We sell home appliances online under our own brand, sent by parcel carrier straight to the customer, and returns cost us more than advertising does.
We need a robot vacuum cleaner that also mops and finds its way by laser.

1. 100,000 a year, at a factory cost of 75 US dollars or less.
2. It drives under furniture with 110 mm of clearance and turns on the spot between obstacles 380 mm apart. Dry mass: 3.5 kg at most.
3. Suction is 4,000 Pa with the inlet blocked. It cleans hard floors and short carpet, right up to the wall beside it, at 0.25 m/s or faster.
4. It holds 500 ml of dust and 300 ml of water, and does not leak when the owner empties it.
5. It runs on our stocked battery pack (14.8 V, 5,200 mAh, 132 x 38 x 38 mm), is rated at 50 W, and cleans for 100 minutes at normal suction.
6. It charges in our existing dock: 19 V, 1 A, through two sprung contacts 80 mm apart, 38 mm behind the robot's front edge, working 8 to 14 mm above the floor.
7. The mop plate is a separate project. It takes water at two points 245 mm apart, 81.5 mm behind the body's centre.
8. It crosses bevelled door strips of 10 mm, stays off stairs, and notices furniture at a push of 5 N or less.
9. The owner cleans and changes brushes and filters without tools.
10. It survives a 0.8 m drop in its carton and stays switched off on the way.
11. The maker is a plastics moulder and appliance assembler. It buys motors and sensors complete, its presses take parts up to 400 mm across, and its lines work by hand, with one kind of screw recess.

---

**What fits under the sofa**

Height is the tightest number. I spend 99 mm of the 110: 11 mm under the floor pan, 71 mm of body and 17 mm of laser turret. The laser looks out about 89 mm above the floor, so it misses anything lower. A bumper has to find the rest.

For the outline I compare a square front with a round body. A 337 mm square that turns about its middle sweeps 337 x √2 = 477 mm, and the gap is 380 mm. A round body of 165 mm radius, with the bumper at 168.5 mm and the axles 5 mm ahead of centre, sweeps 345 mm. Round wins, and side brushes reach where its front cannot. Each brush turns 99.5 mm out from the centre line and its bristles reach at least 70 mm, so they pass the bumper's side by about 1 mm.

The container takes the rear third and the battery lies across the front, where it balances the water. The main board sits above the battery. Wheels and roller share the middle, with the fan ahead of the container.

**One container or two**

Dust and water could sit in two drawers, but each would need runners, a latch and seals. I make the water tank the lid of the dust bin, so one latch releases both. The bin holds about 0.6 litre (200 cm² x 3.6 cm, less the latch pocket and grip). The tank has room for about 0.33 litre (147 cm² x 2.27 cm). The price is that the owner carries the water when emptying dust. Both are clear polycarbonate, so the levels show, and the tank's floor is welded on ultrasonically. A sprung valve shuts the tank as the bin leaves the pump's spigot.

**Wheels that follow a sill**

With rigid wheels, a body that grounds on a strip loses its drive. Each wheel therefore rides on a trailing arm that lets it drop 25 mm, and the arm is also the gearbox. I estimate 10 N of weight on each wheel. A spring that pulls with 18 N on its 25.5 mm lever would put 18 x 25.5 / 50.5 = 9 N on the wheel, and a standing robot would still rest on the arms' upper stops. But the floor's push on a driven wheel acts 40 mm below the pivot, so above about 1 N it would lift the body off them. Grip allows 10 x 0.6 = 6 N, enough to raise the turret past 110 mm. The limit at work is (10 x 50.5 - 6 x 40) / 25.5 = 10 N, and weight and grip are guesses, so my spring pulls with 6 N. It has 50 turns of 0.7 mm wire: 2 N are wound in, and 21 mm of stretch at 0.19 N/mm add 4 N. That gives 6 x 25.5 / 50.5 = 3 N at the wheel. The body stays down up to (10 x 50.5 - 6 x 25.5) / 40 = 8.8 N of push, which is to be tested, but the wheels may lose grip where it grounds on a strip.

Grip sets the running torque: 10 N x 0.6 x 35 mm = 0.21 N m. A square 10 mm step would ask for 10 N x 35 mm x sin 44° = 0.24 N m. A brushed 5 W motor at 5,200 rpm gives 9.2 mN m. Through 64:1 at 72% that is 0.42 N m, at 81 rpm and 0.3 m/s. Three stages would need about 4:1 each, and a 48-tooth wheel of module 0.6 is 29 mm across, more than the whole gear case. Four stages fit, with a largest wheel of 36 teeth.

Nylon and acetal gears alternate, so that like never runs on like. The last nylon pinion sees 0.2 N m / 10.8 mm = 18.5 N, or 17 MPa with a form factor of 0.3. At a 0.6 N m peak it sees 51 MPa, which is close for damp nylon, so the board limits the motor current. The case is glass-filled nylon. A plain bronze bush carries 16 N from the weight on 5 x 8 mm, 0.4 MPa, or about 0.7 MPa with tooth and drive forces in reverse, where a ball bearing would only add cost.

**A roller that finds the floor**

A roller fixed in the body would be right for one floor only. Mine floats with its housing, motor and guard on two trailing arms, with 4.4 mm of travel at the roller. On a hard floor the deck drops 2°, the scraper touches, and the bristles reach about 1 mm into the floor line. The roller turns at 1,200 rpm. I allow 0.05 N m; 10 W at 7,300 rpm gives 13 mN m, and 6.1:1 at 85% makes that 0.068 N m. Each end runs in a small ball bearing. The side brushes need about 0.04 N m at 150 rpm, and a 1.5 W gearmotor gives 0.048 N m at half efficiency.

The fan is bought complete. Its 50 mm impeller at 30,000 rpm has a tip speed of 78.5 m/s, and 4,000 Pa then needs a pressure coefficient of 4,000 / (1.2 x 78.5²) = 0.54, which is ordinary. It sits on silicone grommets, and foam rings seal its inlet and outlet. The scanner, at 300 rpm, also comes complete with its motor and belt.

**Feeling furniture and stairs**

The bumper moves back 4 mm on two springs of 0.24 N/mm. Two switches turned 45° outward trip after 1.3 mm and tell left from right: 2 x 0.24 x (4.5 + 1.3) = 2.8 N, plus the plungers. Four infrared sensors look down through the front rim, and a switch beside each arm stops the drives when a wheel hangs.

**Plastics, screws and leads**

At 100,000 a year the housings are injection moulded, and each shell is a single piece within the 400 mm press limit. The cost aim decides where the money goes. PC-ABS covers only the outside that takes knocks; the base and most inner housings are ABS. The traction and roller motors are brushed, with moulded gears.

The shells' main walls are 2 to 2.5 mm. Vents and switch seats in the top shell open to the joint line, so they need no slides. Where two mouldings are located on screw posts, one hole is round and the other a slot, since their lengths may differ by 0.4%.

The harness plugs into the main board, and only sockets with the same pin-out accept the same plug. The top shell's leads hang in loops, so it can be plugged in while held 100 mm open.

**Putting it together, and taking it apart**

Wheel modules, roller unit and caster are built on the bench. They go into the base pan with the fan and pump, then the main board and the container. The top shell arrives with scanner, ducts and keys fitted and closes under eight screws. Bumper, roller and guard follow, then battery and side brushes. All screws have a cross recess.

The owner pulls the side brushes off, unclips the guard by a tab and lifts the roller out. The filters pull out of the bin's lid. The battery sits behind two screws.

**Check against the brief**

- Cost: not costed; a priced parts list has to be set against the 75 dollars before release. The brushed motors, plain bushes, single container and limited PC-ABS serve it.
- Height 99 mm at rest and turning circle 345 mm: met. Under a hard pull the body stays down by estimate, since grip gives 6 N and lifting it takes 8.8 N; any rise under drive is to be tested, and the side brushes' soft bristles reach farther and bend. Mass: met by estimate, 3.1 kg with harness and mop plate.
- Suction, and cleaning on hard floor and carpet: to be tested. Speed 0.3 m/s: met. Wall reach: to be tested, since the bristles pass the bumper by only about 1 mm.
- Dust 0.6 litre: met. Water: missed when filled level, since the filler opens 3 mm below the tank's roof and traps air: 147 cm² x 1.97 cm = 290 ml. It must open at the roof. Leakage: to be tested; the plug's open 0.6 mm vent can drip when tipped, and needs a valve.
- Pack: fits its bay, 133.2 x 38.8 mm at the narrowest. Rating: to be tested, and not shown by the sum: motors, scanner and pump are rated at 28 + 10 + 2 x 5 + 2 x 1.5 + 1.5 + 0.8 = 53 W, before motor losses and boards. The fan slows during a stall; a power budget must show what else has to slow. Run time: to be tested; 77 Wh over 100 minutes allows 46 W on average.
- Dock: met, with 25 x 12 mm pads 80 mm apart, 38.5 mm behind the front and 11 mm up. A 0.9 A charge takes about six hours.
- Mop water: met, with drip points at ±122.5 mm, 81.5 mm behind the centre. The plate's clips remain open.
- Door strips: to be tested, since the arm springs press each wheel down with 3 N at most where the body grounds. The caster roller is only 19 mm across, and its domed body has to help it up. The roller guard, fully raised, is still only 4 mm above the floor, so a strip lifts the body 6 mm there; the pull this takes must be worked out against the wheels' grip.
- Stairs: to be tested. No sensor looks down at the rear, so reversing must stay on floor already crossed.
- Push: met head-on by estimate, at 2.8 N plus about 1 N for the plungers; sideways to be tested. Missed for an edge 82 to 99 mm above the floor: it meets the turret, which has no switch. The turret's guard must also cover the fixed plinth below it, float on springs and trip a switch at 5 N or less; its travel round the scanner has to be worked out, and the switch and its lead add to the cost.
- Cleaning without tools: met; no screw holds brushes, guard or filters, and the guard's catches let go at about 30 N.
- Carton drop: to be tested. Some low inside corners of the base pan are still sharp and must be rounded, and I would look there first.
- Switched off in transit: the rocker cuts the supply and sits about flush with the wall; to be tested in the carton.
- Press size and screw recess: met; the widest moulding, the bumper, is 337 mm across, and every recess is a cross.

Two more weak spots are mine. The wheel gearboxes have no dust seal beyond the plain joint between case and plate; a run in dust has to show whether they need a gasket. The plastic spring post is always loaded; I expect about 0.13 mm of creep and 0.03 N of lost pull, still to be tested.

These changes are not yet in the model below, and they hold up its release:
- the floating turret guard with its switch
- the filler's mouth at the tank's roof, and a valve in its vent
- rounded inside corners in the base pan

design.py (build123d, millimetres) builds the pieces and their assembly, and ends with product, the parts list, where each made piece names the folder of its shop programs. Its other words: bodies: what moves as one, the first standing still; joins: how the copies of a body hold; joints: a tree, each at 0 in the pose drawn; stops: copies that meet at the end of a range; couples: gears, screws, belts and cables; followers: pushed along until they touch; springs: their two ends; cables: drawn only; order: each copy with the way it comes from, and how far; show: about six seconds of the product at work; in_place: wound, tied or threaded where it sits; limbs: a latch, tab or flap that bends as part of its piece; yearly: how many are made in a year; spec: the ratings, loads, sizes and flows of such a product; turn: leaves its place by turning; drives: what moves each axis; tools: tool points with their payload. Part 1 of 4:

FILE: design.py
"""Round laser-navigating robot vacuum and mop, lying on its back: +y is forward, the underside faces up.
Left and right are as seen on that underside. In use the floor lies at z = 99, and the brush deck has dropped 2 degrees onto it.
It is set up for vacuuming, without its clip-on mop plate; the dock is an appliance of its own."""
import functools
import math

from build123d import *


# ---- Body
RIM_R = 165
UNDER = 88  # the underside; the turret's top is z = 0
DECK = 17
SEAM = 52  # base pan meets top shell
LAP_ARCS, LAP_R, LAP_H = [(-1.5, -10.5), (-29.5, -44)], 163.9, 1.5  # the half lap in that seam
WALL = 2.2
THIN = 2
INNER = UNDER - WALL
DECK_IN, LEDGE_TOP = 21.7, 23.4
TRIM_R, TRIM_Y, TRIM_T, TRIM_GATE = 148, -3, 2.5, (0, 50)  # the deck's trim panel
DRAFT = 0.6
SLANT = math.tan(math.radians(DRAFT))
SHUT = 3  # the lean of an edge along which the mould's halves shut on each other, degrees
SHUT_SLANT = math.tan(math.radians(SHUT))
COVE = THIN / 2  # radius of the inside corners between walls
CROWN_R, CROWN = 138, 4.5  # the rear underside falls away toward the rim
LEAN = 2.7  # of the upper side wall, degrees
SWEEP_Y, SWEEP_R, SWEEP = 12, 178.3, 15  # at the rear that wall sweeps in on a wider cone
NOSE_Y, NOSE_R = -7, 154  # the front floor, set back for the bumper's stroke
LIP_Y, LIP_R, LIP_Z = -4, 159.5, 79.5
WELLS = [(158, -11, 6), (93.7, 27, 7.5), (77, 118, 6)]  # case screws: x, y, diameter
OVAL, OVAL_SIZE = (122.5, -85.5), (12, 16)
OVAL_SCREW, NOZZLE = (122.5, -88), (122.5, -81.5)
CASE_SCREWS = [w[:2] for w in WELLS] + [OVAL_SCREW]
CREASE, DIMPLES = (-105, -27, -50), [(121, -33.5), (114, -40.5)]
SPEAKER, SPEAKER_D, SPEAKER_Z = (-122, -53), 23, 84.5
PILOT_S, PILOT_L = 1.8, 2.1  # for 2.2 and 2.6 thread-forming screws
CLEAR_S, CLEAR_L, CLEAR_CASE = 2.4, 2.9, 3.2
SHRINK_PLAY = 0.004  # the distance between two places may differ by this share from one moulding to another

# ---- Bumper
BUMPER_R, BUMPER_WALL, BUMPER_END, BUMPER_Z, STROKE = 168.5, 2.5, 5, 82, 4
FLOAT = 1.5  # it also gives sideways, and its springs centre it again on two ramps
FLANGE_R, TRIM_TOP = 153.8, BUMPER_Z + WALL
TRIM_SCREW_R, TRIM_SCREW_ANGLES = 163.6, (6, 42, 65)
WINDOW_X, WINDOW_Z = 112, (28, 42)
BUMPER_SPRING = (90, 118, 70)  # its seat on the base
BUMPER_SPRING_L, BUMPER_SPRING_D, BUMPER_WIRE = 19.5, 6, 0.45
BUMPER_SWITCH, SWITCH_TURN = (66, 134.5, 70.4), 45  # each looks outward, and reports knocks on its own side
PEG_X, PEG_T = (155.5, 160), 2.2
SWITCH, SLEEVE_H, SLEEVE_FRONT = (5.3, 6.5, 13.3), 6, 1.38  # sealed long-stroke microswitch, and the sleeve that grips it
PLUNGER, PLUNGER_Z, LIFT_PRESS, BUMP_PRESS = 4, 3, 1.8, 2.75  # it trips at 0.8 and may be pressed by 3.2

# ---- Front underside
HATCH, HATCH_SCREW, HATCH_TONGUE_X, HATCH_TONGUE_Z = (70, 69.5, 121), (27, 117), 40, 84.2
BAY_X, BAY_Y, BAY_ROOF = 67, (72.2, 111.8), 47  # battery bay
PACK, PACK_PLUG = (132, 38, 38), (43, 117.2, 72.4)  # its plug stands in a niche under the hatch
PLATE_SCREWS, PLATE_T = [(97.5, 36.5), (80, 75)], 1.6
PLATE_GATE = (98, 54, 84.4)  # on a pad inside the plate's spigot
PAD, PAD_SIZE, PAD_TURN, PAD_T = (40, 130), (25, 12), -7, 0.4
PAD_LEG = (4, 7)  # folded over inside the floor
CASTER, CASTER_WELL, CASTER_FLOOR, CASTER_TURN = (0, 135), 41, 66.5, 10
TRAIL, CASTER_AXLE_Z, CASTER_ROLLER, DOME_R, DOME_Z = 5.5, 89.5, (19, 13), 19, 68
CLIFFS = [(40.5, 146, 75), (129, 85, 33.5)]  # x, y, bearing
CLIFF_EYE, CLIFF_CUP, CLIFF_Z, CLIFF_SEAT = 5.7, (6, 6.4), 78.6, 86.6  # lamp and receiver each look down a black barrel of their own
CLIFF_BOARD, CLIFF_SHIFT, CLIFF_LEAD = (18, 12), 1, -4.6  # the board's middle lies inward of its screw

# ---- Side brushes
BRUSH, BRUSH_TURNS = (99.5, 91), (36, -8)
DISH_Z, BRUSH_SCREW_R = 85.5, 12.5
ARM_RISE, ARM_ROOT, ARM_LENGTH, ARM_END = 20, (8, 2.8), 14.5, 20.5  # the arms are soft, and fold over sills and cables
HUB_R, HUB_FACE, HUB_TOP = 11, 1.6, 9
TUFT_LENGTH, TUFT_SET = 53, 4  # the bristles are set toward the floor
SHAFT_RING_Z, SHAFT_FLAT_Z, SHAFT_END = 89, 90.2, 94

# ---- Wheels: the arm's own x runs from the pivot to the axle, its z outward
WHEEL_D, WHEEL_W, RIM_D, RIM_RIDGE, LUGS = 70, 18.5, 59, 1.2, 18
PIVOT, ARM_X, ARM_HANG, ARM_SWING = (55.5, 59), 128.3, 36.5, 31
WHEEL_STAGES = [(0.5, 12, 32), (0.5, 12, 34), (0.6, 12, 34), (0.6, 12, 36)]  # module, pinion, wheel: 64:1
SHAFTS = [sum(m * (a + b) / 2 for m, a, b in WHEEL_STAGES[:k]) for k in range(5)]
ARM_L = SHAFTS[-1]
SHIFT, BACKLASH = 0.3, 0.08
ARM_PLATE, ARM_FLOOR, ARM_TOP = 2.2, 13.4, 15.6
PIN_FOOT, PIN_L = 0.6, 14  # the gear pins are trapped between two blind holes
PIN_PLAY = 0.15  # a gearbox's lid takes the most loaded pin in a round hole, and the others in slots along the line of centres
GATE_R, GATE_WELL = 5.8, (2.2, 0.3)  # each gear's gate lies in a well of its web: diameter, depth
THRUST_D, END_PLAY = 4.3, 0.15  # on that side the gear runs against a boss of the case, on the other with its own hub
WEBS, OUTPUT_Z = [(2.7, 5.2), (5.6, 8.8), (9.3, 12.8)], (2.7, 8.8)  # the faces of the four wheels
ARM_ENDS, SLEEVE_D, PINION_Z = (26.6, 28), 29.4, (2.3, 5.9)
ARM_SCREWS = [(16.5, 10.4), (28.6, -10.9), (ARM_L + 13.8, -6.4)]
WHEEL_MOTOR, ROLLER_MOTOR = (24.4, 30.8, 2, 6.4), (27.7, 38, 2.3, 10)  # 370 and 385 can motors: diameter, length, shaft, boss
WHEEL_MOTOR_HOLES, ROLLER_MOTOR_HOLES = 17, 16
HORN_ANGLE, HORN_T, HORN_BLADE, HORN_HOOK, HORN_TIP = 110, 4, 23.6, 26.5, 30
BUSH_L, BUSH_END = 8, -6.8
BUSH_SEAT = OUTPUT_Z[0] - END_PLAY - BUSH_L  # the bush stands proud of the plate, and takes the output gear's thrust
WHEEL_Z = -10.55
HOUSING_RIM, SHOULDER = 79.3, 41.5  # wheel housing
HOUSING_EARS = [(112, -38.5), (138, -23.5), (116, 77.3)]
ARM_SPRING_X, ARM_SPRING_L, ARM_SPRING_D, ARM_WIRE = 134.2, 46, 7, 0.7  # its length from the finger to the post, with the wheel hanging; 50 turns, 2 N wound in
NECK = 1.3  # depth of the finger's neck
ANCHOR, BRACE_Z = 4, 35.5  # the spring's post on the housing, and the top of its brace
FINGER_Z = [ARM_SPRING_X - ARM_X + s * 1.5 for s in (-1, 1)]

# ---- Roller
ROLLER_Y, ROLLER_Z, CORE_D, BRISTLE_R, CHAMBER_R = -25, 77.5, 22, 19.8, 20.2
CORE_X, CORE_BORE = (-74, 79), 16.8
CHEVRON, GROOVE_W, GROOVE_R = 60, 3.2, 9.4  # the bristle strips twist by so many degrees
GUARD_X, GUARD_Y, MOUTH_X, MOUTH_Y = (-88, 104), (-65, -2), (-78, 82), (-39.5, -12.5)
CROSSBARS, CATCHES = (-21, 37), (-38.5, 54.5)
REAR_CATCHES, REAR_CATCH_Y, KEEPER_Z, BARB_Z = (-77, 81.3), -44.8, 76, 74.85
STRIP_X, STRIP_Y, STRIP_TOP, SEAT_Z = (-81.5, 85.5), (-55.2, -41.2), 94.6, 91
SCRAPER_TIP = (MOUTH_Y[0] + 1.8, 95.8)  # skims the floor
STRIP_SCREWS = [(x, -50) for x in (-73, -20, 37, 76)]
FELTS, FELT_SIZE = [(x, -46.5) for x in (-50.5, 2, 54.5)], (13, 7)
LEDGE = INNER - WALL
# Roller, drive and guard float as one deck on two trailing arms, and follow the floor by their weight: 4.4 mm at the roller
DECK_AXIS, DECK_ARMS, DECK_DROP, TRUNNION_D = (54, 68), (-8, 66), 3.2, 6
DECK_GAP = (-51.5, -0.6)  # the floor's opening for it
ROLLER_SCREW, DECK_POST = (-92.5, -2.5), (40, 3.5)  # its two stops
DECK_SCREWS, DECK_CAP = [(x + s * 9.6, DECK_AXIS[0]) for x, s in zip(DECK_ARMS, (-1, 1))], DECK_AXIS[1] - TRUNNION_D / 2 - 0.15
GEARBOX_X = 87  # the roller gearbox's own x runs from the output to the motor
ROLLER_STAGES = [(0.6, 20, 34), (0.6, 34, 12), (0.5, 44, 12)]  # from the output: 6.1:1
ROLLER_SHAFTS = [sum(m * (a + b) / 2 for m, a, b in ROLLER_STAGES[:k]) for k in range(4)]
GEARBOX_EARS, GEARBOX_SCREWS = [(18, 18), (18, -18)], [(9, 12.4), (9, -12.4), (55, 0)]
GEARBOX_TOP, IDLER_WEB, CLUSTER_WEB = 11.8, (6.6, 10.2), (2.5, 5.6)
INLET_X, INLET_Z, SEAL_Y = 30, (58, 76), -47.2
THROAT_Z, LAND_AT, LAND_LEAN = (57.5, 73.5), (-47.2, 64.5), 2.2  # the seal wipes the bin, and lies flat on it at half the drop

# ---- Bin, with the water tank for its lid
BIN_X, BIN_FRONT, BIN_STEP, BIN_RIM, BIN_STEP_Z = 100.7, -49.7, -69, 49.7, 83
BIN_FLARE, BAY_CORNER = [(BIN_X, -112), (112.5, -121.6)], -47.1  # the bay's corner: its bearing
WING_ARC, SIDE_RIB = (-44.5, -49.5), [(93, -72), (93, -98), (96, -106)]
BIN_PEGS, LID_LIP = (69.5, -145), 3
TAPE_T, TAPE_GAP = 1.5, 1.05  # foam tape round lid and filter, free and squeezed
GRIP_Z, HOOD_Z, LATCH_Y, LATCH_Z, LATCH_LIFT = 81, 75, -151.5, 56, 3
HOOD_X, HOOK_Y = 16.3, -145
TANK_TOP, TANK_FLOOR = 23, BIN_RIM - THIN
FILTER_X, FILTER_Y, FILTER_Z = (-96.2, -36), (-114.4, -54.2), 36
OUTLET_W, OUTLET_Z = 32, (26, 35)
WATER_PORT, FILLER = (24, 42.5), (60, -85)
DIRECTOR, BAFFLES = 0.3, [(0, -95), (42, -95)]  # the weld's ridge, drawn before it melts; the baffles tie floor to roof
VALVE_SEAT, VALVE_LIFT, POPPET_D, POPPET_T, VALVE_SPRING = 3.2, 1.2, 5.6, 1.2, (4, 0.3, 7)  # behind the tank's face; the spring: outside, wire, fitted
VALVE_GUIDE = BIN_FRONT - VALVE_SEAT - VALVE_LIFT - POPPET_T - VALVE_SPRING[2]

# ---- Inside
FAN, FAN_Z, FAN_EAR_Z, MOUNT_T, MOUNT_D = (-55, 34), 41, 61, 1.5, 7.2
FAN_EARS = [(-78.5, 63.5), (-69, 3.4), (-20, 24.5)]
DUCT_Z, DUCT_EARS = 30.9, [(-31, -40), (-79, 45), (-31, 48)]
FAN_FACE = DUCT_Z + 7.3  # the two ducts' faces under the fan
EXHAUST_PORT, EXHAUST_D, EXHAUST_WALL, EXHAUST_LUGS, LUG_Z = (-89, 5.5), 20, 1.8, [(-84, 21.5), (-116, -61.5)], 28
EXHAUST_AT, EXHAUST_R, EXHAUST_W, EXHAUST_Z = 200, 156, 46, 53.5  # its mouth: bearing, radius, width, z of the upper edge
PUMP_EARS, PUMP_Z, PUMP_Y = [(8, 15), (24, 15)], 49.5, -36
FORKS = [(71, 45, 35), (84, 10, 5), (90, -22, 20), (-71, 128, 90)]  # hold the top shell's leads clear of the screw posts: x, y, turn
SCANNER_EARS, SCANNER_Z, SCANNER_MOTOR = [(-27, -30), (27, -30), (41, 4), (-29, 29)], 27, (14, 46)
SCANNER_PLUG = (-8, 35)
BELT_Z, BELT_D, HEAD_PULLEY_D, MOTOR_PULLEY_D = 24.6, 1.5, 56, 10
PLINTH_Z, TURRET_R, CAP_H = 15, 41, 4.5
TURRET_POSTS = [(36 * math.cos(math.radians(a)), 36 * math.sin(math.radians(a))) for a in (30, 150, 270)]
BOARD_Y, BOARD_Z, BOARD_SIZE, BOARD_HOLES = 97, 40, (138, 58), [(x, y) for x in (-56, 56) for y in (-14, 9)]
KEYS_Y, KEY_X, KEY_BOARD_Z, KEY_BOARD_SIZE, KEY_BOARD_HOLES = 124, 9, 27, (56, 28), [(-23, -6), (23, -6)]
KEY_BOARD_Y = KEYS_Y + 6
WALL_SENSOR, SENSOR_TURN = (-88, 109), 39
VENT_ANGLES, ROCKER_AT, JACK_AT = range(-43, -32, 2), (-16, 45.6), (-26.5, 47.5)
ROCKER_R, ROCKER_BAY = 159.6, 22.6  # the switch is sunk, so that no wall works it
# JST headers: pitch, length beyond the end pins, depth, height
SERIES = {"ZH": (1.5, 3, 3.5, 4.5), "PH": (2, 3.9, 4.6, 6), "EH": (2.5, 5, 3.8, 6), "XH": (2.5, 4.9, 5.75, 6)}
# The main board's sockets: x, y, series, ways, turn. Only sockets with one pin-out take the same plug; speaker, pump and wall sensor leave their last way empty.
SOCKETS = {"speaker": (-62, 72.5, "ZH", 3, 0), "fan": (-48.5, 72.5, "EH", 4, 0), "scanner": (-14, 72.5, "ZH", 5, 0), "pump": (-2, 72.5, "EH", 3, 0),
           "roller": (10, 72.5, "XH", 2, 0), "battery": (24, 72.5, "XH", 5, 0), "switch": (39.5, 72.5, "XH", 4, 0), "jack": (51, 72.5, "EH", 2, 0),
           "pads": (35, 121.5, "EH", 2, 0), "wall": (-34, 121.5, "ZH", 4, 0), "keys": (-31, 110, "PH", 6, 0),
           **{f"{side} {name}": (s * x, y, *kind) for side, s in (("left", -1), ("right", 1)) for name, x, y, *kind in
              [("wheel", 64.5, 84, "PH", 5, 90), ("lift", 64.5, 95.5, "PH", 2, 90), ("brush", 64.5, 104, "ZH", 2, 90), ("side cliff", 64.5, 113.5, "PH", 3, 90),
               ("bumper", 55, 121.5, "PH", 2, 0), ("front cliff", 45, 121.5, "PH", 3, 0)]}}
KEY_SOCKET, PLUG_PROUD, BOARD_T = (0, 5.5), 1.6, 1.6
PLUG_H = SERIES["PH"][3] + PLUG_PROUD
SIDES = (-1, 1)
CUT = Mode.SUBTRACT
FLIP = Rot(180, 0, 0)


# ---- Sketches and features that many pieces share
def polar(r, angle):
    return r * math.cos(math.radians(angle)), r * math.sin(math.radians(angle))


def both(*points):
    """Each point on the left and on the right."""
    return [(s * p[0], *p[1:]) for p in points for s in SIDES]


def rect(x0, x1, y0, y1, r=0):
    with BuildSketch() as s:
        with Locations(((x0 + x1) / 2, (y0 + y1) / 2)):
            RectangleRounded(abs(x1 - x0), abs(y1 - y0), r) if r else Rectangle(abs(x1 - x0), abs(y1 - y0))
    return s.sketch


def tiles(w, h, *centres, r=0, turn=0):
    with BuildSketch() as s:
        with Locations(*(centres or [(0, 0)])):
            RectangleRounded(w, h, r, rotation=turn) if r else Rectangle(w, h, rotation=turn)
    return s.sketch


def discs(d, *centres):
    with BuildSketch() as s:
        with Locations(*(centres or [(0, 0)])):
            Circle(d / 2)
    return s.sketch


def outline(points, r=0):
    """A polygon; a third number in a point rounds that corner, r rounds the others."""
    with BuildSketch() as s:
        with BuildLine():
            Polyline(*[p[:2] for p in points], close=True)
        make_face()
        for p in points:
            if radius := (p[2] if len(p) > 2 else r):
                fillet(s.vertices().sort_by_distance((*p[:2], 0))[0], radius)
    return s.sketch


def link(a, da, b, db=None):
    """Two circles and the tangents between them."""
    ra, rb, way = da / 2, (db or da) / 2, math.degrees(math.atan2(b[1] - a[1], b[0] - a[0]))
    open_ = math.degrees(math.acos((ra - rb) / math.dist(a, b)))
    on = lambda c, r, t: Vector(*c) + Vector(*polar(r, way + t))
    with BuildSketch() as s:
        with BuildLine():
            ThreePointArc(on(a, ra, open_), on(a, ra, 180), on(a, ra, -open_))
            Line(on(a, ra, -open_), on(b, rb, -open_))
            ThreePointArc(on(b, rb, -open_), on(b, rb, 0), on(b, rb, open_))
            Line(on(b, rb, open_), on(a, ra, open_))
        make_face()
    return s.sketch


def arc_band(r0, r1, a0, a1):
    """Part of a ring, between two bearings."""
    return (discs(2 * r1) - discs(2 * r0)) & outline([(0, 0), polar(2 * r1, a0), polar(2 * r1, a1)])


def pair(sketch):
    """A sketch and its mirror image on the other side."""
    with BuildSketch() as s:
        add(sketch)
        mirror(about=Plane.YZ)
    return s.sketch


def inset(sketch, by):
    with BuildSketch() as s:
        add(sketch)
        offset(amount=-by, kind=Kind.INTERSECTION)
    return s.sketch


def prism(sketch, z0, z1, taper=DRAFT, on=Plane.XY, r=0):
    """The sketch extruded from z0 to z1, narrowing by the draft as it goes; r rounds the edges of its far end."""
    way = on.z_dir * (1 if z1 > z0 else -1)
    start = Plane(on.origin + on.z_dir * z0, z_dir=way)
    bodies = [Solid.extrude(on.offset(z0).location * face, way * abs(z1 - z0)) for face in sketch.faces()]
    if taper:
        bodies = [b.draft([f for f in b.faces() if abs(f.normal_at().dot(way)) < 0.5], start, taper) for b in bodies]
    if r:
        bodies = [b.fillet(r, b.faces().sort_by(Axis(start.origin, way))[-1].edges()) for b in bodies]
    return Part(bodies)


def rise(sketch, z0, z1, taper=DRAFT, on=Plane.XY, within=None):
    """A drafted boss, rib or wall on the piece that is being built."""
    body = prism(sketch, z0, z1, taper, on)
    add([s for b in body.solids() for s in (b & within).solids()] if within else body)


def sink(sketch, z0, z1, taper=DRAFT, on=Plane.XY, r=0):
    """A drafted pocket or hole, from its mouth at z0; r rounds the corner at its floor."""
    add(prism(sketch, z0, z1, taper, on, r), mode=CUT)


def pockets(*bodies):
    """Several pockets and holes in one cut."""
    add([solid for body in bodies for solid in body.solids()], mode=CUT)


def cove(part, pick=lambda edge: True, r=COVE):
    """Rounds the sharp inside corners that the piece has so far, or those that pick chooses."""
    seen, corners = {}, []
    for face in part.faces():
        for edge in filter(pick, face.edges()):
            if other := seen.get(edge):
                a, b = face.normal_at(edge @ 0.5), other.normal_at(edge @ 0.5)
                if a.get_angle(b) > 40 and a.cross(b).dot(edge % 0.5) < 0:
                    corners.append(edge)
            seen[edge] = face
    fillet(corners, r)


def level(*heights):
    """Picks the edges that lie at these heights."""
    return lambda edge: any(all(abs((edge @ t).Z - z) < 0.01 for t in (0, 0.5, 1)) for z in heights)


def upright(edge):
    return abs((edge % 0.5).Z) > 0.5


def posts(centres, root, top, pilot, depth=None, within=None):
    """Screw bosses, cored for a thread-forming screw, with a lead-in."""
    way = 1 if root > top else -1
    rise(discs(pilot + 3.4 + abs(root - top) / 50, *centres), root, top, within=within)
    depth = depth or abs(root - top)
    add([turned([(0, top - way), (pilot / 2 + 0.3, top - way), (pilot / 2 + 0.3, top), (pilot / 2, top + way * 0.3),
                 (pilot / 2 - depth / 105, top + way * depth), (0, top + way * depth)], c) for c in centres], mode=CUT)


def countersinks(centres, face, way=-1, sunk=0.2, through=5):
    """Seats for 2.2 countersunk screws, which go in along way."""
    z = lambda depth: face + way * depth
    add([turned([(0, z(-3)), (2.25, z(-3)), (2.2, z(sunk + 0.1)), (CLEAR_S / 2, z(sunk + 1.1)), (CLEAR_S / 2, z(through)), (0, z(through))], c)
         for c in centres], mode=CUT)


def lead_ins(d, centres, face, way, size=0.4):
    """Chamfers on holes that go in from a face along way."""
    deep = face + way * (size + 0.1)
    add([turned([(0, face), (d / 2 + size, face), (d / 2 - 0.1, deep), (0, deep)], c) for c in centres], mode=CUT)


def slots(d, play, *centres, turn=0):
    """Holes that are drawn out by play to each side."""
    with BuildSketch() as s:
        with Locations(*centres):
            SlotCenterToCenter(2 * play, d, rotation=turn)
    return s.sketch


def hole_and_slot(d, first, second):
    """The hole locates a piece; the slot, which points at it, only keeps the piece from turning."""
    turn = math.degrees(math.atan2(second[1] - first[1], second[0] - first[0]))
    return discs(d, first) + slots(d, SHRINK_PLAY * math.dist(first, second), second, turn=turn)


def collars(centres, pilot, face, way, rim=3):
    """Two rings that go over the ends of screw posts, and locate the piece before it is screwed."""
    end = face + way * 1.5
    rise(discs(pilot + 2 * rim, *centres) - hole_and_slot(pilot + 3.6, *centres), face, end, 0)
    sink(hole_and_slot(pilot + 4.2, *centres), end, end - way * 0.4, 45)


def turned(points, at=(0, 0), seam=90):
    """A body of revolution about an upright axis, from (r, z) points."""
    return Pos(*at) * Rot(0, 0, seam) * Solid.revolve(Plane.XZ * outline(points).face(), 360, Axis.Z)


def teeth(module, count, shift, phase=0.0):
    """20 degree involute teeth; the wheels, which are shifted inward, carry the backlash."""
    pitch, alpha = module * count / 2, math.radians(20)
    base, tip, root = pitch * math.cos(alpha), pitch + module * (0.92 + shift), pitch - module * (1.25 - shift)
    thick = module * (math.pi / 2 + 2 * shift * math.tan(alpha)) - (BACKLASH if shift < 0 else 0)
    involute = lambda a: math.tan(a) - a
    half = lambda r: math.degrees(thick / (2 * pitch) + involute(alpha) - involute(math.acos(min(base / r, 1))))
    foot = max(base, root)
    radii, edges = (foot, (foot + tip) / 2, tip), []
    for k in range(count):
        mid, following = (k + phase) * 360 / count, (k + 1 + phase) * 360 / count
        up, down = [polar(r, mid - half(r)) for r in radii], [polar(r, mid + half(r)) for r in radii[::-1]]
        gap = [down[-1], polar(root, mid + half(foot)), polar(root, following - half(foot)), polar(foot, following - half(foot))]
        edges += [Edge.make_three_point_arc(*up), Edge.make_line(up[-1], down[0]), Edge.make_three_point_arc(*down)]
        edges += [Edge.make_line(a, b) for a, b in zip(gap, gap[1:]) if math.dist(a, b) > 1e-6]
    return Face(Wire(edges))


ALONG_X = Plane.YZ  # sketch in (y, z), depth along +x
ALONG_Y = Plane.XZ  # sketch in (x, z), depth along -y


# ---- The skin, from which the shells are cut
@functools.cache
def belly(by=0.0, end=SEAM):
    """The crowned underside and lower side wall, moved in by a wall."""
    edge = (RIM_R - 0.5 - by, UNDER - CROWN - by)
    with BuildSketch() as s:
        with BuildLine():
            Polyline(edge, (RIM_R - by, end), (0, end), (0, UNDER - by), (CROWN_R, UNDER - by))
            TangentArc((CROWN_R, UNDER - by), edge, tangent=(1, 0))
        make_face()
        fillet(s.vertices().sort_by_distance((*edge, 0))[0], 2.8 - by * 0.6)
    return Solid.revolve(Plane.YZ * s.face(), 360, Axis.Z)


def wall_r(z):
    """Radius of the upper side wall, which leans in toward the deck."""
    return RIM_R - (SEAM - z) * math.tan(math.radians(LEAN))


def upper_skin(by, deck, end, r=0):
    """The upper side wall with its rear sweep, moved in by a wall; r rounds the deck's edge."""
    sweep_r = lambda z: SWEEP_R - (SEAM - z) * math.tan(math.radians(SWEEP))
    cone = lambda radius, z0, z1, centre: turned([(0, z0), (radius(z0) - by, z0, r), (radius(z1) - by, z1), (0, z1)], centre)
    return cone(wall_r, deck, end, (0, 0)) & cone(sweep_r, deck - 0.4, end + 1, (0, SWEEP_Y))


def on_wall(angle, z):
    """A frame on the upper side wall, z outward."""
    return Plane((*polar(wall_r(z), angle), z), x_dir=(*polar(1, angle + 90), 0), z_dir=(*polar(1, angle), -math.tan(math.radians(LEAN))))


def nose(by=0.0, low=LIP_Z):
    """The front floor with its ramp."""
    return turned([(0, UNDER - by), (NOSE_R - 8 - by / 4, UNDER - by), (NOSE_R - 0.5 - by, UNDER - 3 - by * 0.7), (NOSE_R - by, low), (0, low)], (0, NOSE_Y), -90)


def bin_plan(grow=0.0, front=BIN_FRONT, r=4):
    (x0, y0), (x1, y1) = BIN_FLARE
    right = [(x0 + grow, front, r), (x0 + grow, y0 + grow / 3, 3), (x1 + grow, y1 + grow / 3), (x1 + grow, -200)]
    return outline(right + [(-p[0], *p[1:]) for p in right[::-1]])


def bay_wall():
    """Plan of the two walls that flank the bin."""
    return pair(bin_plan(2.9, SEAL_Y, 0) & rect(90, 130, -135, SEAL_Y))


def base_bay(grow=0.0):
    return prism(bin_plan(0.6 + grow, BIN_STEP + 0.7 + grow, 4.5), SEAM - 1, UNDER + 0.5)


def bay_corners(grow=0.0):
    """Leaning chamfers on the bay's two outer corners, hidden under the bin's wings."""
    r, deep = RIM_R - 0.5, (UNDER + 0.5 - SEAM + 1) * SHUT_SLANT
    corner = Rot(0, 0, BAY_CORNER) * outline([(r - 6, -6), (r, 0), (r + 30, 0), (r + 30, -20), (r - 6, -20)])
    return prism(pair(inset(corner, -deep - grow)), SEAM - 1, UNDER + 0.5, SHUT)


def rear_half(deck, knee, seam):
    """All that lies behind the bumper. Its front is drafted from the deck to the knee, and leans from there to the seam."""
    y = -abs(knee - deck) * SLANT
    return prism(outline([(-200, deck), (0, deck), (y, knee), (y - abs(seam - knee) * SHUT_SLANT, seam), (-200, seam)]), -200, 200, 0, ALONG_X)


BASE_REAR, TOP_REAR = (UNDER + 1, LIP_Z, SEAM - 1), (DECK - 1, LEDGE_TOP, SEAM + 1)


def cliff_tiles(w, h, r, ahead=0.0, out=0.0, which=CLIFFS):
    with BuildSketch() as s:
        for x, y, bearing in which:
            add(Pos(x, y) * Rot(0, 0, bearing - 90) * tiles(w, h, (-ahead, out), r=r))
        mirror(about=Plane.YZ)
    return s.sketch


def cliff_eyes(w, h, r):
    return cliff_tiles(w, h, r, CLIFF_EYE) + cliff_tiles(w, h, r, -CLIFF_EYE)


CLIFF_SCREWS = both(*[c[:2] for c in CLIFFS])


def hatch_plan(grow=0.0):
    x, y0, y1 = HATCH
    return rect(-x - grow, x + grow, y0 - grow, y1 + grow, 6 + grow) - discs(CASTER_WELL + 4.6 - 2 * grow, CASTER)


def plate_plan(grow=0.0):
    corners = [(76.5, 80), (76.5, 44), (88, 33), (103, 33), (103, 54.5), (122, 54.5), (122, 67.5), (90, 67.5), (82, 80)]
    return inset(outline(corners, 2.5), -grow) if grow else outline(corners, 2.5)


def housing_plan(by=0.0):
    """The rim of the right wheel housing."""
    return outline([(103.8 + by, -34 + by, 4 - by), (130.2 - by, -34 + by, 4 - by), (130.2 - by, -19 + by, 1 + by),
                    (147 - by, -19 + by, 4 - by), (147 - by, 72.8 - by, 5 - by), (103.8 + by, 72.8 - by, 3 - by)])


def switch_sleeve(place, root, within=None):
    """Grips a microswitch by its foot. Its front, slotted for the plunger, takes the blow, and a post of the top shell keeps the switch in."""
    (t, depth, w), (x, y, z) = SWITCH, place.position
    flat, foot = Pos(x, y) * Rot(0, 0, place.orientation.Z), z + w / 2
    seat, mouth = flat * rect(0.02 - t / 2, t / 2 - 0.02, 0.02 - depth, -0.02), foot - SLEEVE_H
    rise(flat * rect(-t / 2 - 1.5, t / 2 + 1.5, -depth - 1.5, SLEEVE_FRONT, 1), root, mouth, within=within)
    sink(seat, mouth, foot, 0)
    sink(inset(seat, -0.3), mouth, mouth + 0.4, 45)
    sink(flat * rect(-1.3, 1.3, -1, 3), mouth, z + PLUNGER_Z + 1.3)


BUMPER_SWITCHES = [Pos(*p) * Rot(0, 0, -s * SWITCH_TURN) for p, s in zip(both(BUMPER_SWITCH), SIDES)]


def dropped(y):
    """How far out the brush deck's two ears are at y, at the end of its drop."""
    turn = math.radians(DECK_DROP)
    return DECK_AXIS[1] + (ROLLER_Z - DECK_AXIS[1]) / math.cos(turn) + (DECK_AXIS[0] - y) * math.tan(turn)


STOP_WELL_D, STOP_POST_D, STOP_FLANGE, DECK_EAR = 8, 7.6, 9.6, 10.4
STOP_Z = dropped(ROLLER_SCREW[1] - STOP_WELL_D / 2)


def peg_plan(free=0.0):
    """A peg of the bumper's trim, with the ramp that centres it; or, with its sideways float, the notch that it runs in."""
    (x0, x1), front, back = PEG_X, BUMPER_END + PEG_T, BUMPER_END - (STROKE if free else 0)
    return pair(outline([(x0 - free, back), (x1 + free, back), (x1 + free, front), (x0 + 1.2, front), (x0 - free, front - 1.2 - free)]))


def make_base_pan():
    rear, front = rear_half(*BASE_REAR), prism(rect(-200, 200, -WALL, 200), 60, 100, 0)
    inside, crown = nose(1, 40) + prism(pair(rect(100, 147.5, -WALL, 51.5)), 40, UNDER - 1, 0), belly(0.8, SEAM - 1)
    platforms = pair(outline([(26, 120), (56, 120), (56, 147.6), (26, 155.6)], 3))
    bulges = platforms + pair(rect(130, 148.5, -WALL, 52.6, 3)) + cliff_tiles(23, 22, 3, out=-5.5, which=CLIFFS[1:])
    ovals = pair(link((OVAL[0], OVAL[1] - 2), OVAL_SIZE[0], (OVAL[0], OVAL[1] + 2)))
    (gx0, gx1), (gy0, gy1), pad = GUARD_X, GUARD_Y, Pos(*PAD) * Rot(0, 0, PAD_TURN)
    with BuildPart() as p:
        # front floor, with the bulges that reach under the bumper's trim
        add(nose() & front)
        rise(bulges, LIP_Z, UNDER, 2)
        rise(discs(CASTER_WELL + 5.4, CASTER), LIP_Z, UNDER, 2)
        rise(discs(37.6, *both(BRUSH)), LIP_Z, DISH_Z, 2)
        rise((discs(2 * LIP_R, (0, LIP_Y)) + pair(rect(130, 147.5, 40, 62, 2))) & rect(-200, 200, -WALL, 200), LIP_Z, LIP_Z + WALL, 0)
        add(nose(WALL, LIP_Z - 1), mode=CUT)
        sink(inset(platforms, WALL) + pair(rect(125, 146.3, -5, 50.9, 1)) + cliff_tiles(18.6, 22, 1, out=-7.7, which=CLIFFS[1:]), LIP_Z - 0.1, INNER, 1)
        with BuildPart() as back:  # crowned rear, with the bin bay's walls and the two oval wells
            add((belly() - belly(WALL, SEAM - 1)) & rear)
            rise(bay_wall(), UNDER, SEAM, within=crown)
            rise(inset(ovals, -THIN), UNDER, SEAM, within=crown)
            cove(back.part, lambda edge: abs((edge @ 0.5).X) > BIN_X)
        # the step between the two
        rise(pair(rect(147, 163.5, -WALL, 1)), UNDER, LIP_Z, within=belly(0.8) & rear)
        sink(peg_plan(FLOAT) + pair(rect(157.2, 161, 9.5, 21.5)), LIP_Z - 1, BUMPER_Z, 0)  # room for the bumper's pegs and last screw bosses
        for a0, a1 in LAP_ARCS:
            rise(pair(arc_band(RIM_R - WALL + 0.1, LAP_R, a0, a1)), SEAM, SEAM - LAP_H, 4)
        # bin bay
        sink(rect(-BIN_X - 0.6, BIN_X + 0.6, -100, SEAL_Y + 1), SEAM - 1, INNER)
        add(base_bay(), mode=CUT)
        add(bay_corners(), mode=CUT)
        # side brush dishes
        floor = nose(0.5) + prism(cliff_tiles(21, 20, 2, out=-5.5, which=CLIFFS[1:]), LIP_Z, UNDER - 1, 0)
        add([turned([(0, INNER + 0.3), (22.5, INNER + 0.3), (17, DISH_Z - WALL), (0, DISH_Z - WALL)], c) & floor for c in both(BRUSH)])
        pockets(*[turned([(0, UNDER + 0.5), (22, UNDER + 0.5), (15.5, DISH_Z), (0, DISH_Z)], c) for c in both(BRUSH)],
                prism(discs(33, *both(BRUSH)), LIP_Z - 0.1, DISH_Z - WALL, 1))
        rise(cliff_tiles(20.4, 9.6, 1.5), INNER + 0.3, CLIFF_Z)  # the cliff sensors' barrels
        with BuildPart():  # behind the roller guard: rim, ledge and finger well; and the floor's ribs
            rise(rect(gx0 - 2.4, gx1 + 1, gy0 - 2, DECK_GAP[1] + 2, 5), INNER + 0.5, INNER - 1, 0)
            rise(rect(gx0 - 2.4, gx1 + 1, gy0 - 2, DECK_GAP[0]), INNER + 0.5, LEDGE, 0)
            rise(rect(-11, 27, DECK_GAP[1], 8), INNER + 0.2, LEDGE - 2.4, 1)
            rise(tiles(144, 1.4, (0, 15), (0, 36), (0, 54)) + tiles(1.4, 64, *both((50, 36), (30, 36))), INNER + 0.2, 80.5)
        with BuildPart():  # the brush deck's two bearings and two stops
            y, z = DECK_AXIS
            for s, x in zip(SIDES, DECK_ARMS):
                rise(rect(x + s * 2.05, x + s * 8.6, y - 4.8, y + 4.8, 1), INNER + 0.2, DECK_CAP)
            posts(DECK_SCREWS, INNER + 0.2, DECK_CAP, PILOT_L, 18)
            for s, x in zip(SIDES, DECK_ARMS):
                sink(link(DECK_AXIS, TRUNNION_D + 0.2, (y, DECK_CAP - 2), TRUNNION_D + 0.4), x, x + s * 7.2, 0, ALONG_X)
                sink(rect(x + s * 4.4, x + s * 7.2, y - 3, y + 3), z, INNER)
            add(turned([(0, STOP_Z), (STOP_WELL_D / 2, STOP_Z), (STOP_WELL_D / 2 + 0.05, INNER + 0.3), (0, INNER + 0.3)], ROLLER_SCREW, 180))
            rise(discs(STOP_POST_D, DECK_POST), INNER, dropped(DECK_POST[1] - STOP_POST_D / 2))
            rise(discs(5.1, DECK_POST), 81, ROLLER_Z - WALL)
            sink(discs(PILOT_L, DECK_POST), ROLLER_Z - WALL, 84.5)
            lead_ins(PILOT_L, [DECK_POST], ROLLER_Z - WALL, 1, 0.3)
        with BuildPart():  # the pump's two posts and the rib between them
            (x0, y), (x1, _) = PUMP_EARS
            posts(PUMP_EARS[:1], INNER + 0.2, PUMP_Z, PILOT_S, 8)
            mirror(about=Plane.YZ.offset((x0 + x1) / 2))
            rise(rect(x0, x1, y - 0.8, y + 0.8), INNER + 0.2, 60)
        with BuildPart():  # battery bay, caster well and stem bearing
            rise(rect(-HATCH[0] - 2.3, HATCH[0] + 2.3, HATCH[1] - 2.3, HATCH[2] + 2.3, 8), INNER + 0.5, LEDGE + 0.2, 0)
            rise(rect(-BAY_X - WALL, BAY_X + WALL, BAY_Y[0] - WALL, BAY_Y[1] + WALL, 3.2), INNER, BAY_ROOF - WALL)
            rise(discs(CASTER_WELL + 2 * WALL, CASTER) + rect(-14, 14, 112, 120), INNER, CASTER_FLOOR - WALL)
            rise(discs(8.4, CASTER), CASTER_FLOOR - WALL, 54)
            rise(tiles(23.2, 11.2, PACK_PLUG[:2], r=1.5) & rect(0, 70, BAY_Y[1] + 1, 130), INNER, PACK_PLUG[2] - WALL)
            rise(tiles(4, 4, *both((HATCH_SCREW[0], 114.5))), INNER, 80)
            rise(discs(5.2, *both(HATCH_SCREW)), INNER, 79.5)
            posts([(x, BOARD_Y + y) for x, y in BOARD_HOLES], BAY_ROOF - WALL, BOARD_Z, PILOT_S, 5.8)
        with BuildPart():  # behind the cover plates; the collars and saddles that close the wheel housings
            rise(pair(plate_plan(1.8)), INNER + 0.5, INNER - PLATE_T, 0)
            rise(discs(5.2, *both(*PLATE_SCREWS)), INNER, 79.5)
            rise(pair(housing_plan() - housing_plan(THIN) - rect(121, 150, 44, 80)), INNER + 0.7, HOUSING_RIM, within=inside + (belly(0.8, 40) & rear))
            for width, x0, x1, end in ((28.4, 103.9, 105.7, 66), (9.6, 145, 146.9, 60.5)):
                wedge = prism(tiles(400, width, (0, PIVOT[0])), LIP_Z + 0.1, end - 1, SHUT)
                rise(pair(rect(x0, x1, PIVOT[0] - width, PIVOT[0] + width)), LIP_Z + 0.1, end, within=wedge)
            pockets(*[prism(discs(d, PIVOT), s * x0, s * x1, 0, ALONG_X) for s in SIDES for d, x0, x1 in ((28, 103, 106.5), (8.3, 144, 148))])
            posts(both(*HOUSING_EARS), INNER + 0.3, HOUSING_RIM, PILOT_L, 6.6)
        with BuildPart():  # screw wells, posts and the speaker's seat
            for x, y, d in WELLS:
                rise(discs(d + 3.6, *both((x, y))), UNDER, SEAM, within=crown if y < 0 else inside)
            collars(both(WELLS[1][:2]), PILOT_L, SEAM, -1, 3.6)
            rise(tiles(5, 7, *both((162, WELLS[0][1]))), UNDER, SEAM, within=crown)
            rise(discs(3.2, *both(NOZZLE)), SEAM, SEAM - 7)  # hose stubs of the drip nozzles
            rise(Rot(0, 0, ROCKER_AT[0]) * rect(151, 164, -0.8, 0.8), UNDER, SEAM + 1.6, within=crown)  # keeps the power switch in its notch
            rise(Rot(0, 0, ROCKER_AT[0]) * rect(151.5, ROCKER_R - 1, -0.45, 0.45), SEAM + 1.7, SEAM, 0)
            rise((tiles(10, 1.5, *FAN_EARS) + tiles(1.5, 10, *FAN_EARS)) & rect(-100, 0, 1, 80), INNER, FAN_EAR_Z + MOUNT_T)  # the fan's mounts sit on these
            posts(FAN_EARS, INNER, FAN_EAR_Z - THIN - MOUNT_T, PILOT_L, 12)
            rise(discs(SPEAKER_D + 3, SPEAKER) - discs(SPEAKER_D - 3, SPEAKER), INNER + 0.5, SPEAKER_Z - 2.5)
            sink(discs(SPEAKER_D + 0.2, SPEAKER), SPEAKER_Z - 2.5, SPEAKER_Z, 0)
        with BuildPart():  # bumper spring seats and switch sleeves
            x, y, z = BUMPER_SPRING
            lip = nose(1, 40) + prism(discs(2 * LIP_R - 1, (0, LIP_Y)), 40, LIP_Z + 1, 0)
            rise(pair(rect(x - 5, x + 5, y - THIN, y + 6) - rect(x - 3.2, x + 3.2, y + 0.16, y + 7)), INNER + 0.5, z - 4, within=lip)
            rise(pair(rect(x - 3.5, x + 3.5, y + 3, y + 4.6)), INNER + 0.5, z + BUMPER_SPRING_D / 2 + 0.1, within=lip)
            for place in BUMPER_SWITCHES:
                switch_sleeve(place, INNER + 0.5, lip)
                sink(Pos(0, 0, -BUMPER_SWITCH[2]) * place * tiles(SWITCH[0] - 1.6, SWITCH[1] - 1.6, (0, -SWITCH[1] / 2)), BUMPER_SWITCH[2] + SWITCH[2] / 2, LIP_Z)
        # the roller guard's recess, the brush deck's opening and the finger well; a crease and two dimples behind the wheels
        pockets(prism(rect(gx0 - 0.4, gx1 + 0.4, gy0 - 0.4, DECK_GAP[1], 3.4), UNDER, INNER - 0.3, 0),
                prism(rect(gx0 - 0.4, gx1 - 0.3, *DECK_GAP, 3.4), UNDER, LEDGE - 0.1, 0),
                prism(rect(-9, 25, gy1, 6, 1.5), UNDER, INNER - 0.3, 0),
                prism(rect(-9, 25, DECK_GAP[1] + 1.3, 6, 1.5), INNER - 0.3, LEDGE - 0.4, 0),
                prism(rect(CREASE[0] - 0.5, CREASE[0] + 0.5, *CREASE[1:]) + discs(1.6, *DIMPLES), UNDER, UNDER - 0.4, 0))
        # hatch recess, battery bay, slots for the hatch's tongues, niche for the battery's plug, caster well
        pockets(prism(hatch_plan(0.3), UNDER, UNDER - THIN, 0),
                prism(rect(-BAY_X, BAY_X, *BAY_Y, 2), UNDER - THIN, BAY_ROOF, r=COVE),
                prism(discs(PILOT_S, *both(HATCH_SCREW)), UNDER - THIN, 80.6),
                prism(tiles(11, 5.4, *both((HATCH_TONGUE_X, HATCH[1] + 1.9))), UNDER, 83.9, 0),
                prism(tiles(11, 4, *both((HATCH_TONGUE_X, HATCH[1] - 1.5))), 83, INNER + 0.2, 0),
                prism(rect(PACK_PLUG[0] - 9.5, PACK_PLUG[0] + 9.5, BAY_Y[1] - 0.7, PACK_PLUG[1] + 3.5), UNDER - THIN, PACK_PLUG[2]),
                prism(tiles(15.1, 6, PACK_PLUG[:2]), PACK_PLUG[2], PACK_PLUG[2] - WALL, 0),
                prism(discs(CASTER_WELL, CASTER), UNDER, CASTER_FLOOR, r=COVE),
                prism(discs(4.36, CASTER), CASTER_FLOOR, 54))
        # charging pads, cliff windows, brush shafts, cover plates, wheel wells and the speaker's six holes
        pockets(prism(pair(pad * tiles(PAD_SIZE[0] + 0.6, PAD_SIZE[1] + 0.6, r=1.8)), UNDER, UNDER - PAD_T, 0),
                prism(pair(pad * tiles(1.8, PAD_LEG[0] + 0.6, *both((PAD_SIZE[0] / 2 - 0.1, 0)))), UNDER, INNER - 0.1, 0),
                prism(cliff_eyes(CLIFF_CUP[0] + 0.3, CLIFF_CUP[1] + 0.3, 0.8), CLIFF_Z, CLIFF_SEAT),
                prism(cliff_eyes(2.4, CLIFF_CUP[1] + 1.2, 0.3), CLIFF_Z, CLIFF_Z + 1.6, 0),  # room for the windows' gates
                prism(cliff_eyes(CLIFF_CUP[0] - 1, CLIFF_CUP[1] - 1, 0.6), UNDER, CLIFF_SEAT, 0),
                prism(discs(PILOT_S, *CLIFF_SCREWS), CLIFF_Z, INNER - 0.5),
                prism(discs(8.2, *both(BRUSH)) + discs(2.8, *both(*[(BRUSH[0] + s * BRUSH_SCREW_R, BRUSH[1]) for s in SIDES])), DISH_Z, DISH_Z - 3, 0),
                prism(pair(plate_plan(0.3)), UNDER, UNDER - PLATE_T, 0),
                prism(discs(PILOT_S, *both(*PLATE_SCREWS)), UNDER - PLATE_T, 80.6),
                prism(pair(rect(83, 100, 44, 64.5, 2)), UNDER, 84, 0),
                prism(pair(outline([(106, -27), (128, -27), (128, -8.5), (144.8, -8.5), (144.8, 44), (130.5, 44), (130.5, 51.5), (106, 51.5)], 1)), UNDER + 0.1, 84, 1),
                prism(Pos(*SPEAKER) * discs(1.7, (0, 0), *[polar(5.2, 72 * k - 90) for k in range(5)]), UNDER, INNER - 0.1, 0))
        # screw wells
        pockets(*[prism(discs(d, *both((x, y))), UNDER, SEAM + WALL) for x, y, d in WELLS],
                prism(ovals, UNDER, SEAM + WALL, r=COVE) - prism(discs(3.2, *both(NOZZLE)), SEAM, SEAM + 8),  # spouts drip clear of the screws
                prism(discs(CLEAR_CASE, *both(*CASE_SCREWS)), SEAM + WALL, SEAM, 0),
                prism(discs(1.5, *both(NOZZLE)), SEAM + 8, SEAM - 7),
                prism(discs(5.8, ROLLER_SCREW), UNDER, STOP_Z + WALL),
                prism(discs(CLEAR_L, ROLLER_SCREW), STOP_Z + WALL, STOP_Z, 0))
    return p.part


def side_notches(grow=0.0):
    """Exhaust slots on the left, cooling slots on the right, and the seats of the power switch and the charging socket, all open to the seam."""
    slot = lambda angle, w, top, r=158: prism(Rot(0, 0, angle) * rect(r - grow, 170, -w / 2 - grow, w / 2 + grow), SEAM + 0.5, top - grow)
    vents = [slot(a, 3, 32) for a in VENT_ANGLES] + [slot(EXHAUST_AT + a, 3.2, 28) for a in range(-7, 8, 2)]
    return vents + [slot(ROCKER_AT[0], ROCKER_BAY, 23, ROCKER_R), slot(ROCKER_AT[0], 19.4, ROCKER_AT[1] - 6.5, 155), slot(JACK_AT[0], 8.3, JACK_AT[1] - 4.15)]


def top_bay(grow=0.0):
    return prism(bin_plan(0.6 + grow, SEAL_Y + 1, 0), SEAM + 1, TANK_TOP - 0.6 - grow)

def make_top_shell():
    front, inside = rect(-200, 200, -WALL, 200), upper_skin(0.8, DECK + 2, SEAM)
    with BuildPart() as p:
        add((upper_skin(0, DECK, SEAM, 4.2) - upper_skin(WALL, DECK_IN, SEAM + 1)) & rear_half(*TOP_REAR))
        rise(discs(304.6, (0, LIP_Y)) & front, DECK_IN, DECK, 2)
        rise((discs(321, (0, LIP_Y)) - discs(298, (0, LIP_Y))) & front, LEDGE_TOP - WALL, LEDGE_TOP, 0)  # ledge under the bumper's flange
        rise(pair(rect(150, 162.5, -WALL, -0.4)), 21, LEDGE_TOP, 0)
        sink(discs(2 * TRIM_R + 0.6, (0, TRIM_Y)), DECK, DECK + TRIM_T, 0)
        sink(discs(8, TRIM_GATE), DECK + TRIM_T, DECK + TRIM_T + 0.6, 10)  # room for the panel's gate
        sink((discs(318) - discs(2 * TRIM_R + 5, (0, TRIM_Y))) & (rect(-200, 200, -80, -WALL - 1) - rect(-200, 0, -90, -24)), DECK_IN + 0.1, DECK + 3.2, 2)
        add(turned([(0, PLINTH_Z), (TURRET_R, PLINTH_Z, 1), (TURRET_R + 0.3, DECK_IN - 1), (0, DECK_IN - 1)]))
        sink(discs(2 * TURRET_R - 4.4), DECK_IN, PLINTH_Z + WALL, 2)
        sink(discs(63) + discs(CLEAR_S, *TURRET_POSTS), PLINTH_Z, PLINTH_Z + 3, 0)
        rise(bay_wall(), DECK_IN - 2, BIN_RIM - 0.3, within=inside)
        add(top_bay(), mode=CUT)
        cove(p.part, lambda edge: BIN_X < abs((edge @ 0.5).X) < BIN_FLARE[1][0] and (edge @ 0.5).Y < SEAL_Y - 1 and level(DECK_IN, TANK_TOP - 0.6)(edge))
        rise(Rot(0, 0, ROCKER_AT[0]) * tiles(12, ROCKER_BAY + 4.2, (ROCKER_R + 3.9, 0)), DECK_IN - 2, SEAM, within=inside)
        add(side_notches(), mode=CUT)
        rise(tiles(4, 2, *both((161.3, WELLS[0][1]))), DECK_IN - 2, SEAM - 1, within=inside)
        for a0, a1 in LAP_ARCS:
            sink(pair(arc_band(RIM_R - WALL - 0.6, LAP_R + 0.1, a0 + 0.2, a1 - 0.2)), SEAM, SEAM - LAP_H - 0.2, 0)
        with BuildPart():
            posts(CASE_SCREWS, DECK_IN - 1.8, SEAM, PILOT_L, 20)
            mirror(about=Plane.YZ)
        posts(EXHAUST_LUGS, DECK_IN - 0.5, LUG_Z, PILOT_S, 6)
        for place in BUMPER_SWITCHES + LIFT_SWITCHES:  # keep the microswitches in their sleeves
            x, y, z = (place * Pos(0, -SWITCH[1] / 2, -SWITCH[2] / 2)).position
            rise(tiles(5.4, 1.9, (x, y)) + tiles(1.9, 5.4, (x, y)), DECK_IN - 0.5, z - 0.1)
        rise((link((0, 0), 83, SCANNER_MOTOR, 24) - link((0, 0), 80, SCANNER_MOTOR, 21)) & rect(-24, 60, 10, 80), DECK_IN - 0.5, SCANNER_Z - 0.3)  # fences the leads off the belt
        for x, y, turn in FORKS:
            rise(Pos(x, y) * Rot(0, 0, turn) * tiles(1.4, 5, *both((3.8, 0))), DECK_IN - 0.5, 30)
        posts(SCANNER_EARS, DECK_IN - 0.5, SCANNER_Z, PILOT_S, 5.6)
        posts(DUCT_EARS, DECK_IN - 0.5, DUCT_Z - THIN, PILOT_S, 6)
        posts([(x, KEY_BOARD_Y + y) for x, y in KEY_BOARD_HOLES], DECK_IN - 0.5, KEY_BOARD_Z, PILOT_S, 5.8)
        posts([WALL_SENSOR], DECK_IN - 0.5, 31, PILOT_S, 7)
        sink(discs(11.6, *both((KEY_X, KEYS_Y))) + tiles(16, 4.6, (0, HOOK_Y + 0.4)), DECK, DECK_IN + 0.1, 0)  # keys, and the latch's keeper
        add([prism(Rot(0, 0, 18 + 36 * k) * rect(62, 108, -0.6, 0.6), DECK_IN - 0.5, DECK_IN + 1.4, 0) for k in range(5)])  # stiffening ribs
        # the front wall behind the bumper, slotted for the dock receivers and the wall sensor
        rise((discs(318, (0, LIP_Y)) - discs(313, (0, LIP_Y))) & rect(-118, 118, 0, 200), LEDGE_TOP - 0.5, 62)
        sink(rect(-26, 26, 140, 170) + Pos(*WALL_SENSOR) * Rot(0, 0, SENSOR_TURN) * rect(-10, 10, 5, 30), 62.1, 28)
    return p.part


def make_trim_panel():
    with BuildPart() as p:
        rise(discs(2 * TRIM_R, (0, TRIM_Y)), DECK, DECK + TRIM_T, 0)
        sink(discs(2 * TURRET_R + 1.2) + discs(11.6, *both((KEY_X, KEYS_Y))), DECK, DECK + TRIM_T, 0)
    return p.part


def make_turret_guard():
    with BuildPart() as p:
        add(turned([(0, 0), (TURRET_R - 0.3, 0, 2.5), (TURRET_R, CAP_H), (TURRET_R - THIN, CAP_H), (TURRET_R - 2.2, THIN, 0.6), (0, THIN)]))
        rise(discs(4.6, *[(x * 1.06, y * 1.06) for x, y in TURRET_POSTS]), 1, 4.4)
        posts(TURRET_POSTS, 1, PLINTH_Z, PILOT_S, 12)
    return p.part


def make_keypad():
    with BuildPart() as p:
        rise(tiles(36, 16, (0, KEYS_Y), r=4), DECK_IN, DECK_IN + 1, 0)
        add([turned([(0, DECK - 0.3), (5.5, DECK - 0.3, 1), (5.6, DECK_IN), (0, DECK_IN)], c) for c in both((KEY_X, KEYS_Y))])
        sink(discs(8.6, *both((KEY_X, KEYS_Y))) - discs(3.4, *both((KEY_X, KEYS_Y))), DECK_IN + 1, DECK + 1.5, 2)
        rise(discs(3.2, *both((KEY_X, KEYS_Y))), DECK_IN + 1, KEY_BOARD_Z - 2.2, 0)
        rise(tiles(36, 16, (0, KEYS_Y), r=4) - tiles(32.6, 12.6, (0, KEYS_Y), r=2.3), DECK_IN + 1, KEY_BOARD_Z)  # the key board clamps this rim
    return p.part


TRIM_SCREWS = both(*[polar(TRIM_SCREW_R, a) for a in TRIM_SCREW_ANGLES])


def make_bumper():
    inner = BUMPER_R - BUMPER_WALL
    with BuildPart() as p:
        add(turned([(FLANGE_R, DECK + 0.6), (BUMPER_R, DECK + 2, 3.5), (BUMPER_R, BUMPER_Z), (inner, BUMPER_Z), (inner, DECK + 4.4, 1.3), (FLANGE_R, DECK + 3.2)], seam=-90))
        ring = turned([(160.3, 70), (inner + 1, 70), (inner + 1, BUMPER_Z), (160.3, BUMPER_Z)], seam=-90)
        for x, y in TRIM_SCREWS:
            rise(rect(x - 3.3, x + 3.3 + 3 * (x > 160), 77.5, 90) if x > 0 else rect(x - 3.3 - 3 * (x < -160), x + 3.3, 77.5, 90),
                 -math.sqrt(167.5 ** 2 - (abs(x) - 3.3) ** 2), 3.4 - y, on=ALONG_Y, within=ring)
        room = prism(discs(2 * inner + 2), 0, 100, 0)
        x, y, z = BUMPER_SPRING
        rise(discs(9.2, *both((x, z))), -147, 4 - y - BUMPER_SPRING_L, on=ALONG_Y, within=room)
        sink(discs(BUMPER_SPRING_D + 0.5, *both((x, z))), 4 - y - BUMPER_SPRING_L, -y - BUMPER_SPRING_L, on=ALONG_Y)
        x, y, z = BUMPER_SWITCH
        switch = prism(pair(Pos(x, y) * Rot(0, 0, -SWITCH_TURN) * rect(-20, 20, -20, PLUNGER + 0.1)), 60, 90, 0)
        rise(tiles(9, 3.2, *both((x + 2, z + PLUNGER_Z))), -158, 2 - y, on=ALONG_Y, within=room - switch)  # pushers, their ends square to the plungers
        sink(rect(-WINDOW_X, WINDOW_X, *WINDOW_Z, 4), -100, -BUMPER_R - 1, 0, ALONG_Y)
        sink(discs(PILOT_S, *TRIM_SCREWS), BUMPER_Z, 77.4, 0)
        split(bisect_by=ALONG_Y.offset(-BUMPER_END), keep=Keep.BOTTOM)
    return p.part


def make_bumper_window():
    inner, (z0, z1) = BUMPER_R - BUMPER_WALL, WINDOW_Z
    band = lambda r0, r1: turned([(r0, 0), (r1, 0), (r1, 60), (r0, 60)], seam=-90)
    with BuildPart() as p:
        rise(rect(-WINDOW_X + 0.15, WINDOW_X - 0.15, z0 + 0.15, z1 - 0.15, 3.85), -100, -170, 0, ALONG_Y, band(inner - 0.5, BUMPER_R - 0.8))
        rise(rect(-WINDOW_X - 2.5, WINDOW_X + 2.5, z0 - 2, z1 + 2, 5), -100, -170, 0, ALONG_Y, band(inner - 1.2, inner - 0.02))
    return p.part


def make_bumper_trim():
    swept = lambda d, x, y: link((x, y + 1), d, (x, y + STROKE - 0.5))
    with BuildPart() as p:
        add(turned([(140, BUMPER_Z), (BUMPER_R, BUMPER_Z), (BUMPER_R, TRIM_TOP - 1.2), (BUMPER_R - 2, TRIM_TOP), (140, TRIM_TOP)], seam=-90))
        rise(pair(rect(150, 170, BUMPER_END - 1, 27) & discs(2 * BUMPER_R - 1)), BUMPER_Z + 0.5, TRIM_TOP + 2.1, 8)
        split(bisect_by=ALONG_Y.offset(-BUMPER_END), keep=Keep.BOTTOM)
        notches = [pair(outline([(24.3, 120), (57.7, 120), (57.7, 152.4), (24.3, 161.3)], 3)), pair(rect(130, 150.2, 0, 57.3, 3)),
                   swept(CASTER_WELL + 8.8, *CASTER), pair(swept(41, *BRUSH)), cliff_tiles(29.6, 22, 3, 1.8, -1.6, CLIFFS[1:])]
        sink(discs(310.8, (0, -3.7)) + notches, BUMPER_Z - 0.1, UNDER)
        rise(peg_plan(), BUMPER_Z, LIP_Z - 0.5, 0)
        countersinks(TRIM_SCREWS, TRIM_TOP)
    return p.part


def make_battery_hatch():
    with BuildPart() as p:
        rise(hatch_plan(), UNDER - THIN, UNDER, 0)
        rise(tiles(10, 4.4, *both((HATCH_TONGUE_X, HATCH[1] - 0.2))), HATCH_TONGUE_Z, UNDER - THIN - 0.1, 0)  # tongues
        rise(tiles(10, 2, *both((HATCH_TONGUE_X, HATCH[1] + 1))), 85, UNDER - 1, 0)
        rise(tiles(1.2, 34, *[(x, 92) for x in (-50, -20, 20, 50)]), UNDER - THIN, BAY_ROOF + PACK[2] + 0.1, 0)
        countersinks(both(HATCH_SCREW), UNDER)
    return p.part


def make_cover_plate_right():
    with BuildPart() as p:
        rise(plate_plan(), UNDER - PLATE_T, UNDER, 0)
        rise(rect(83.3, 99.7, 44.3, 64.2, 1.7) - rect(84.5, 98.5, 45.5, 63, 0.5) + discs(2.4, PLATE_GATE[:2]), UNDER - PLATE_T, PLATE_GATE[2], 0)
        countersinks(PLATE_SCREWS, UNDER)
    return p.part


def mirrored(piece, plane):
    with BuildPart() as p:
        add(piece)
        mirror(about=plane, mode=Mode.REPLACE)
    return p.part


def make_cover_plate_left():
    return mirrored(make_cover_plate_right(), Plane.YZ)


PAD_BEND_R, PAD_FLAT = 0.4, 11.9  # the bend begins this far from the middle
PAD_TIP = PAD_FLAT - (PAD_LEG[1] + PAD_T - WALL + PAD_BEND_R - math.pi / 2 * (PAD_BEND_R + PAD_T / 2))
PAD_EYE = 1.6  # a solder eye this wide lies as far from each leg's tip
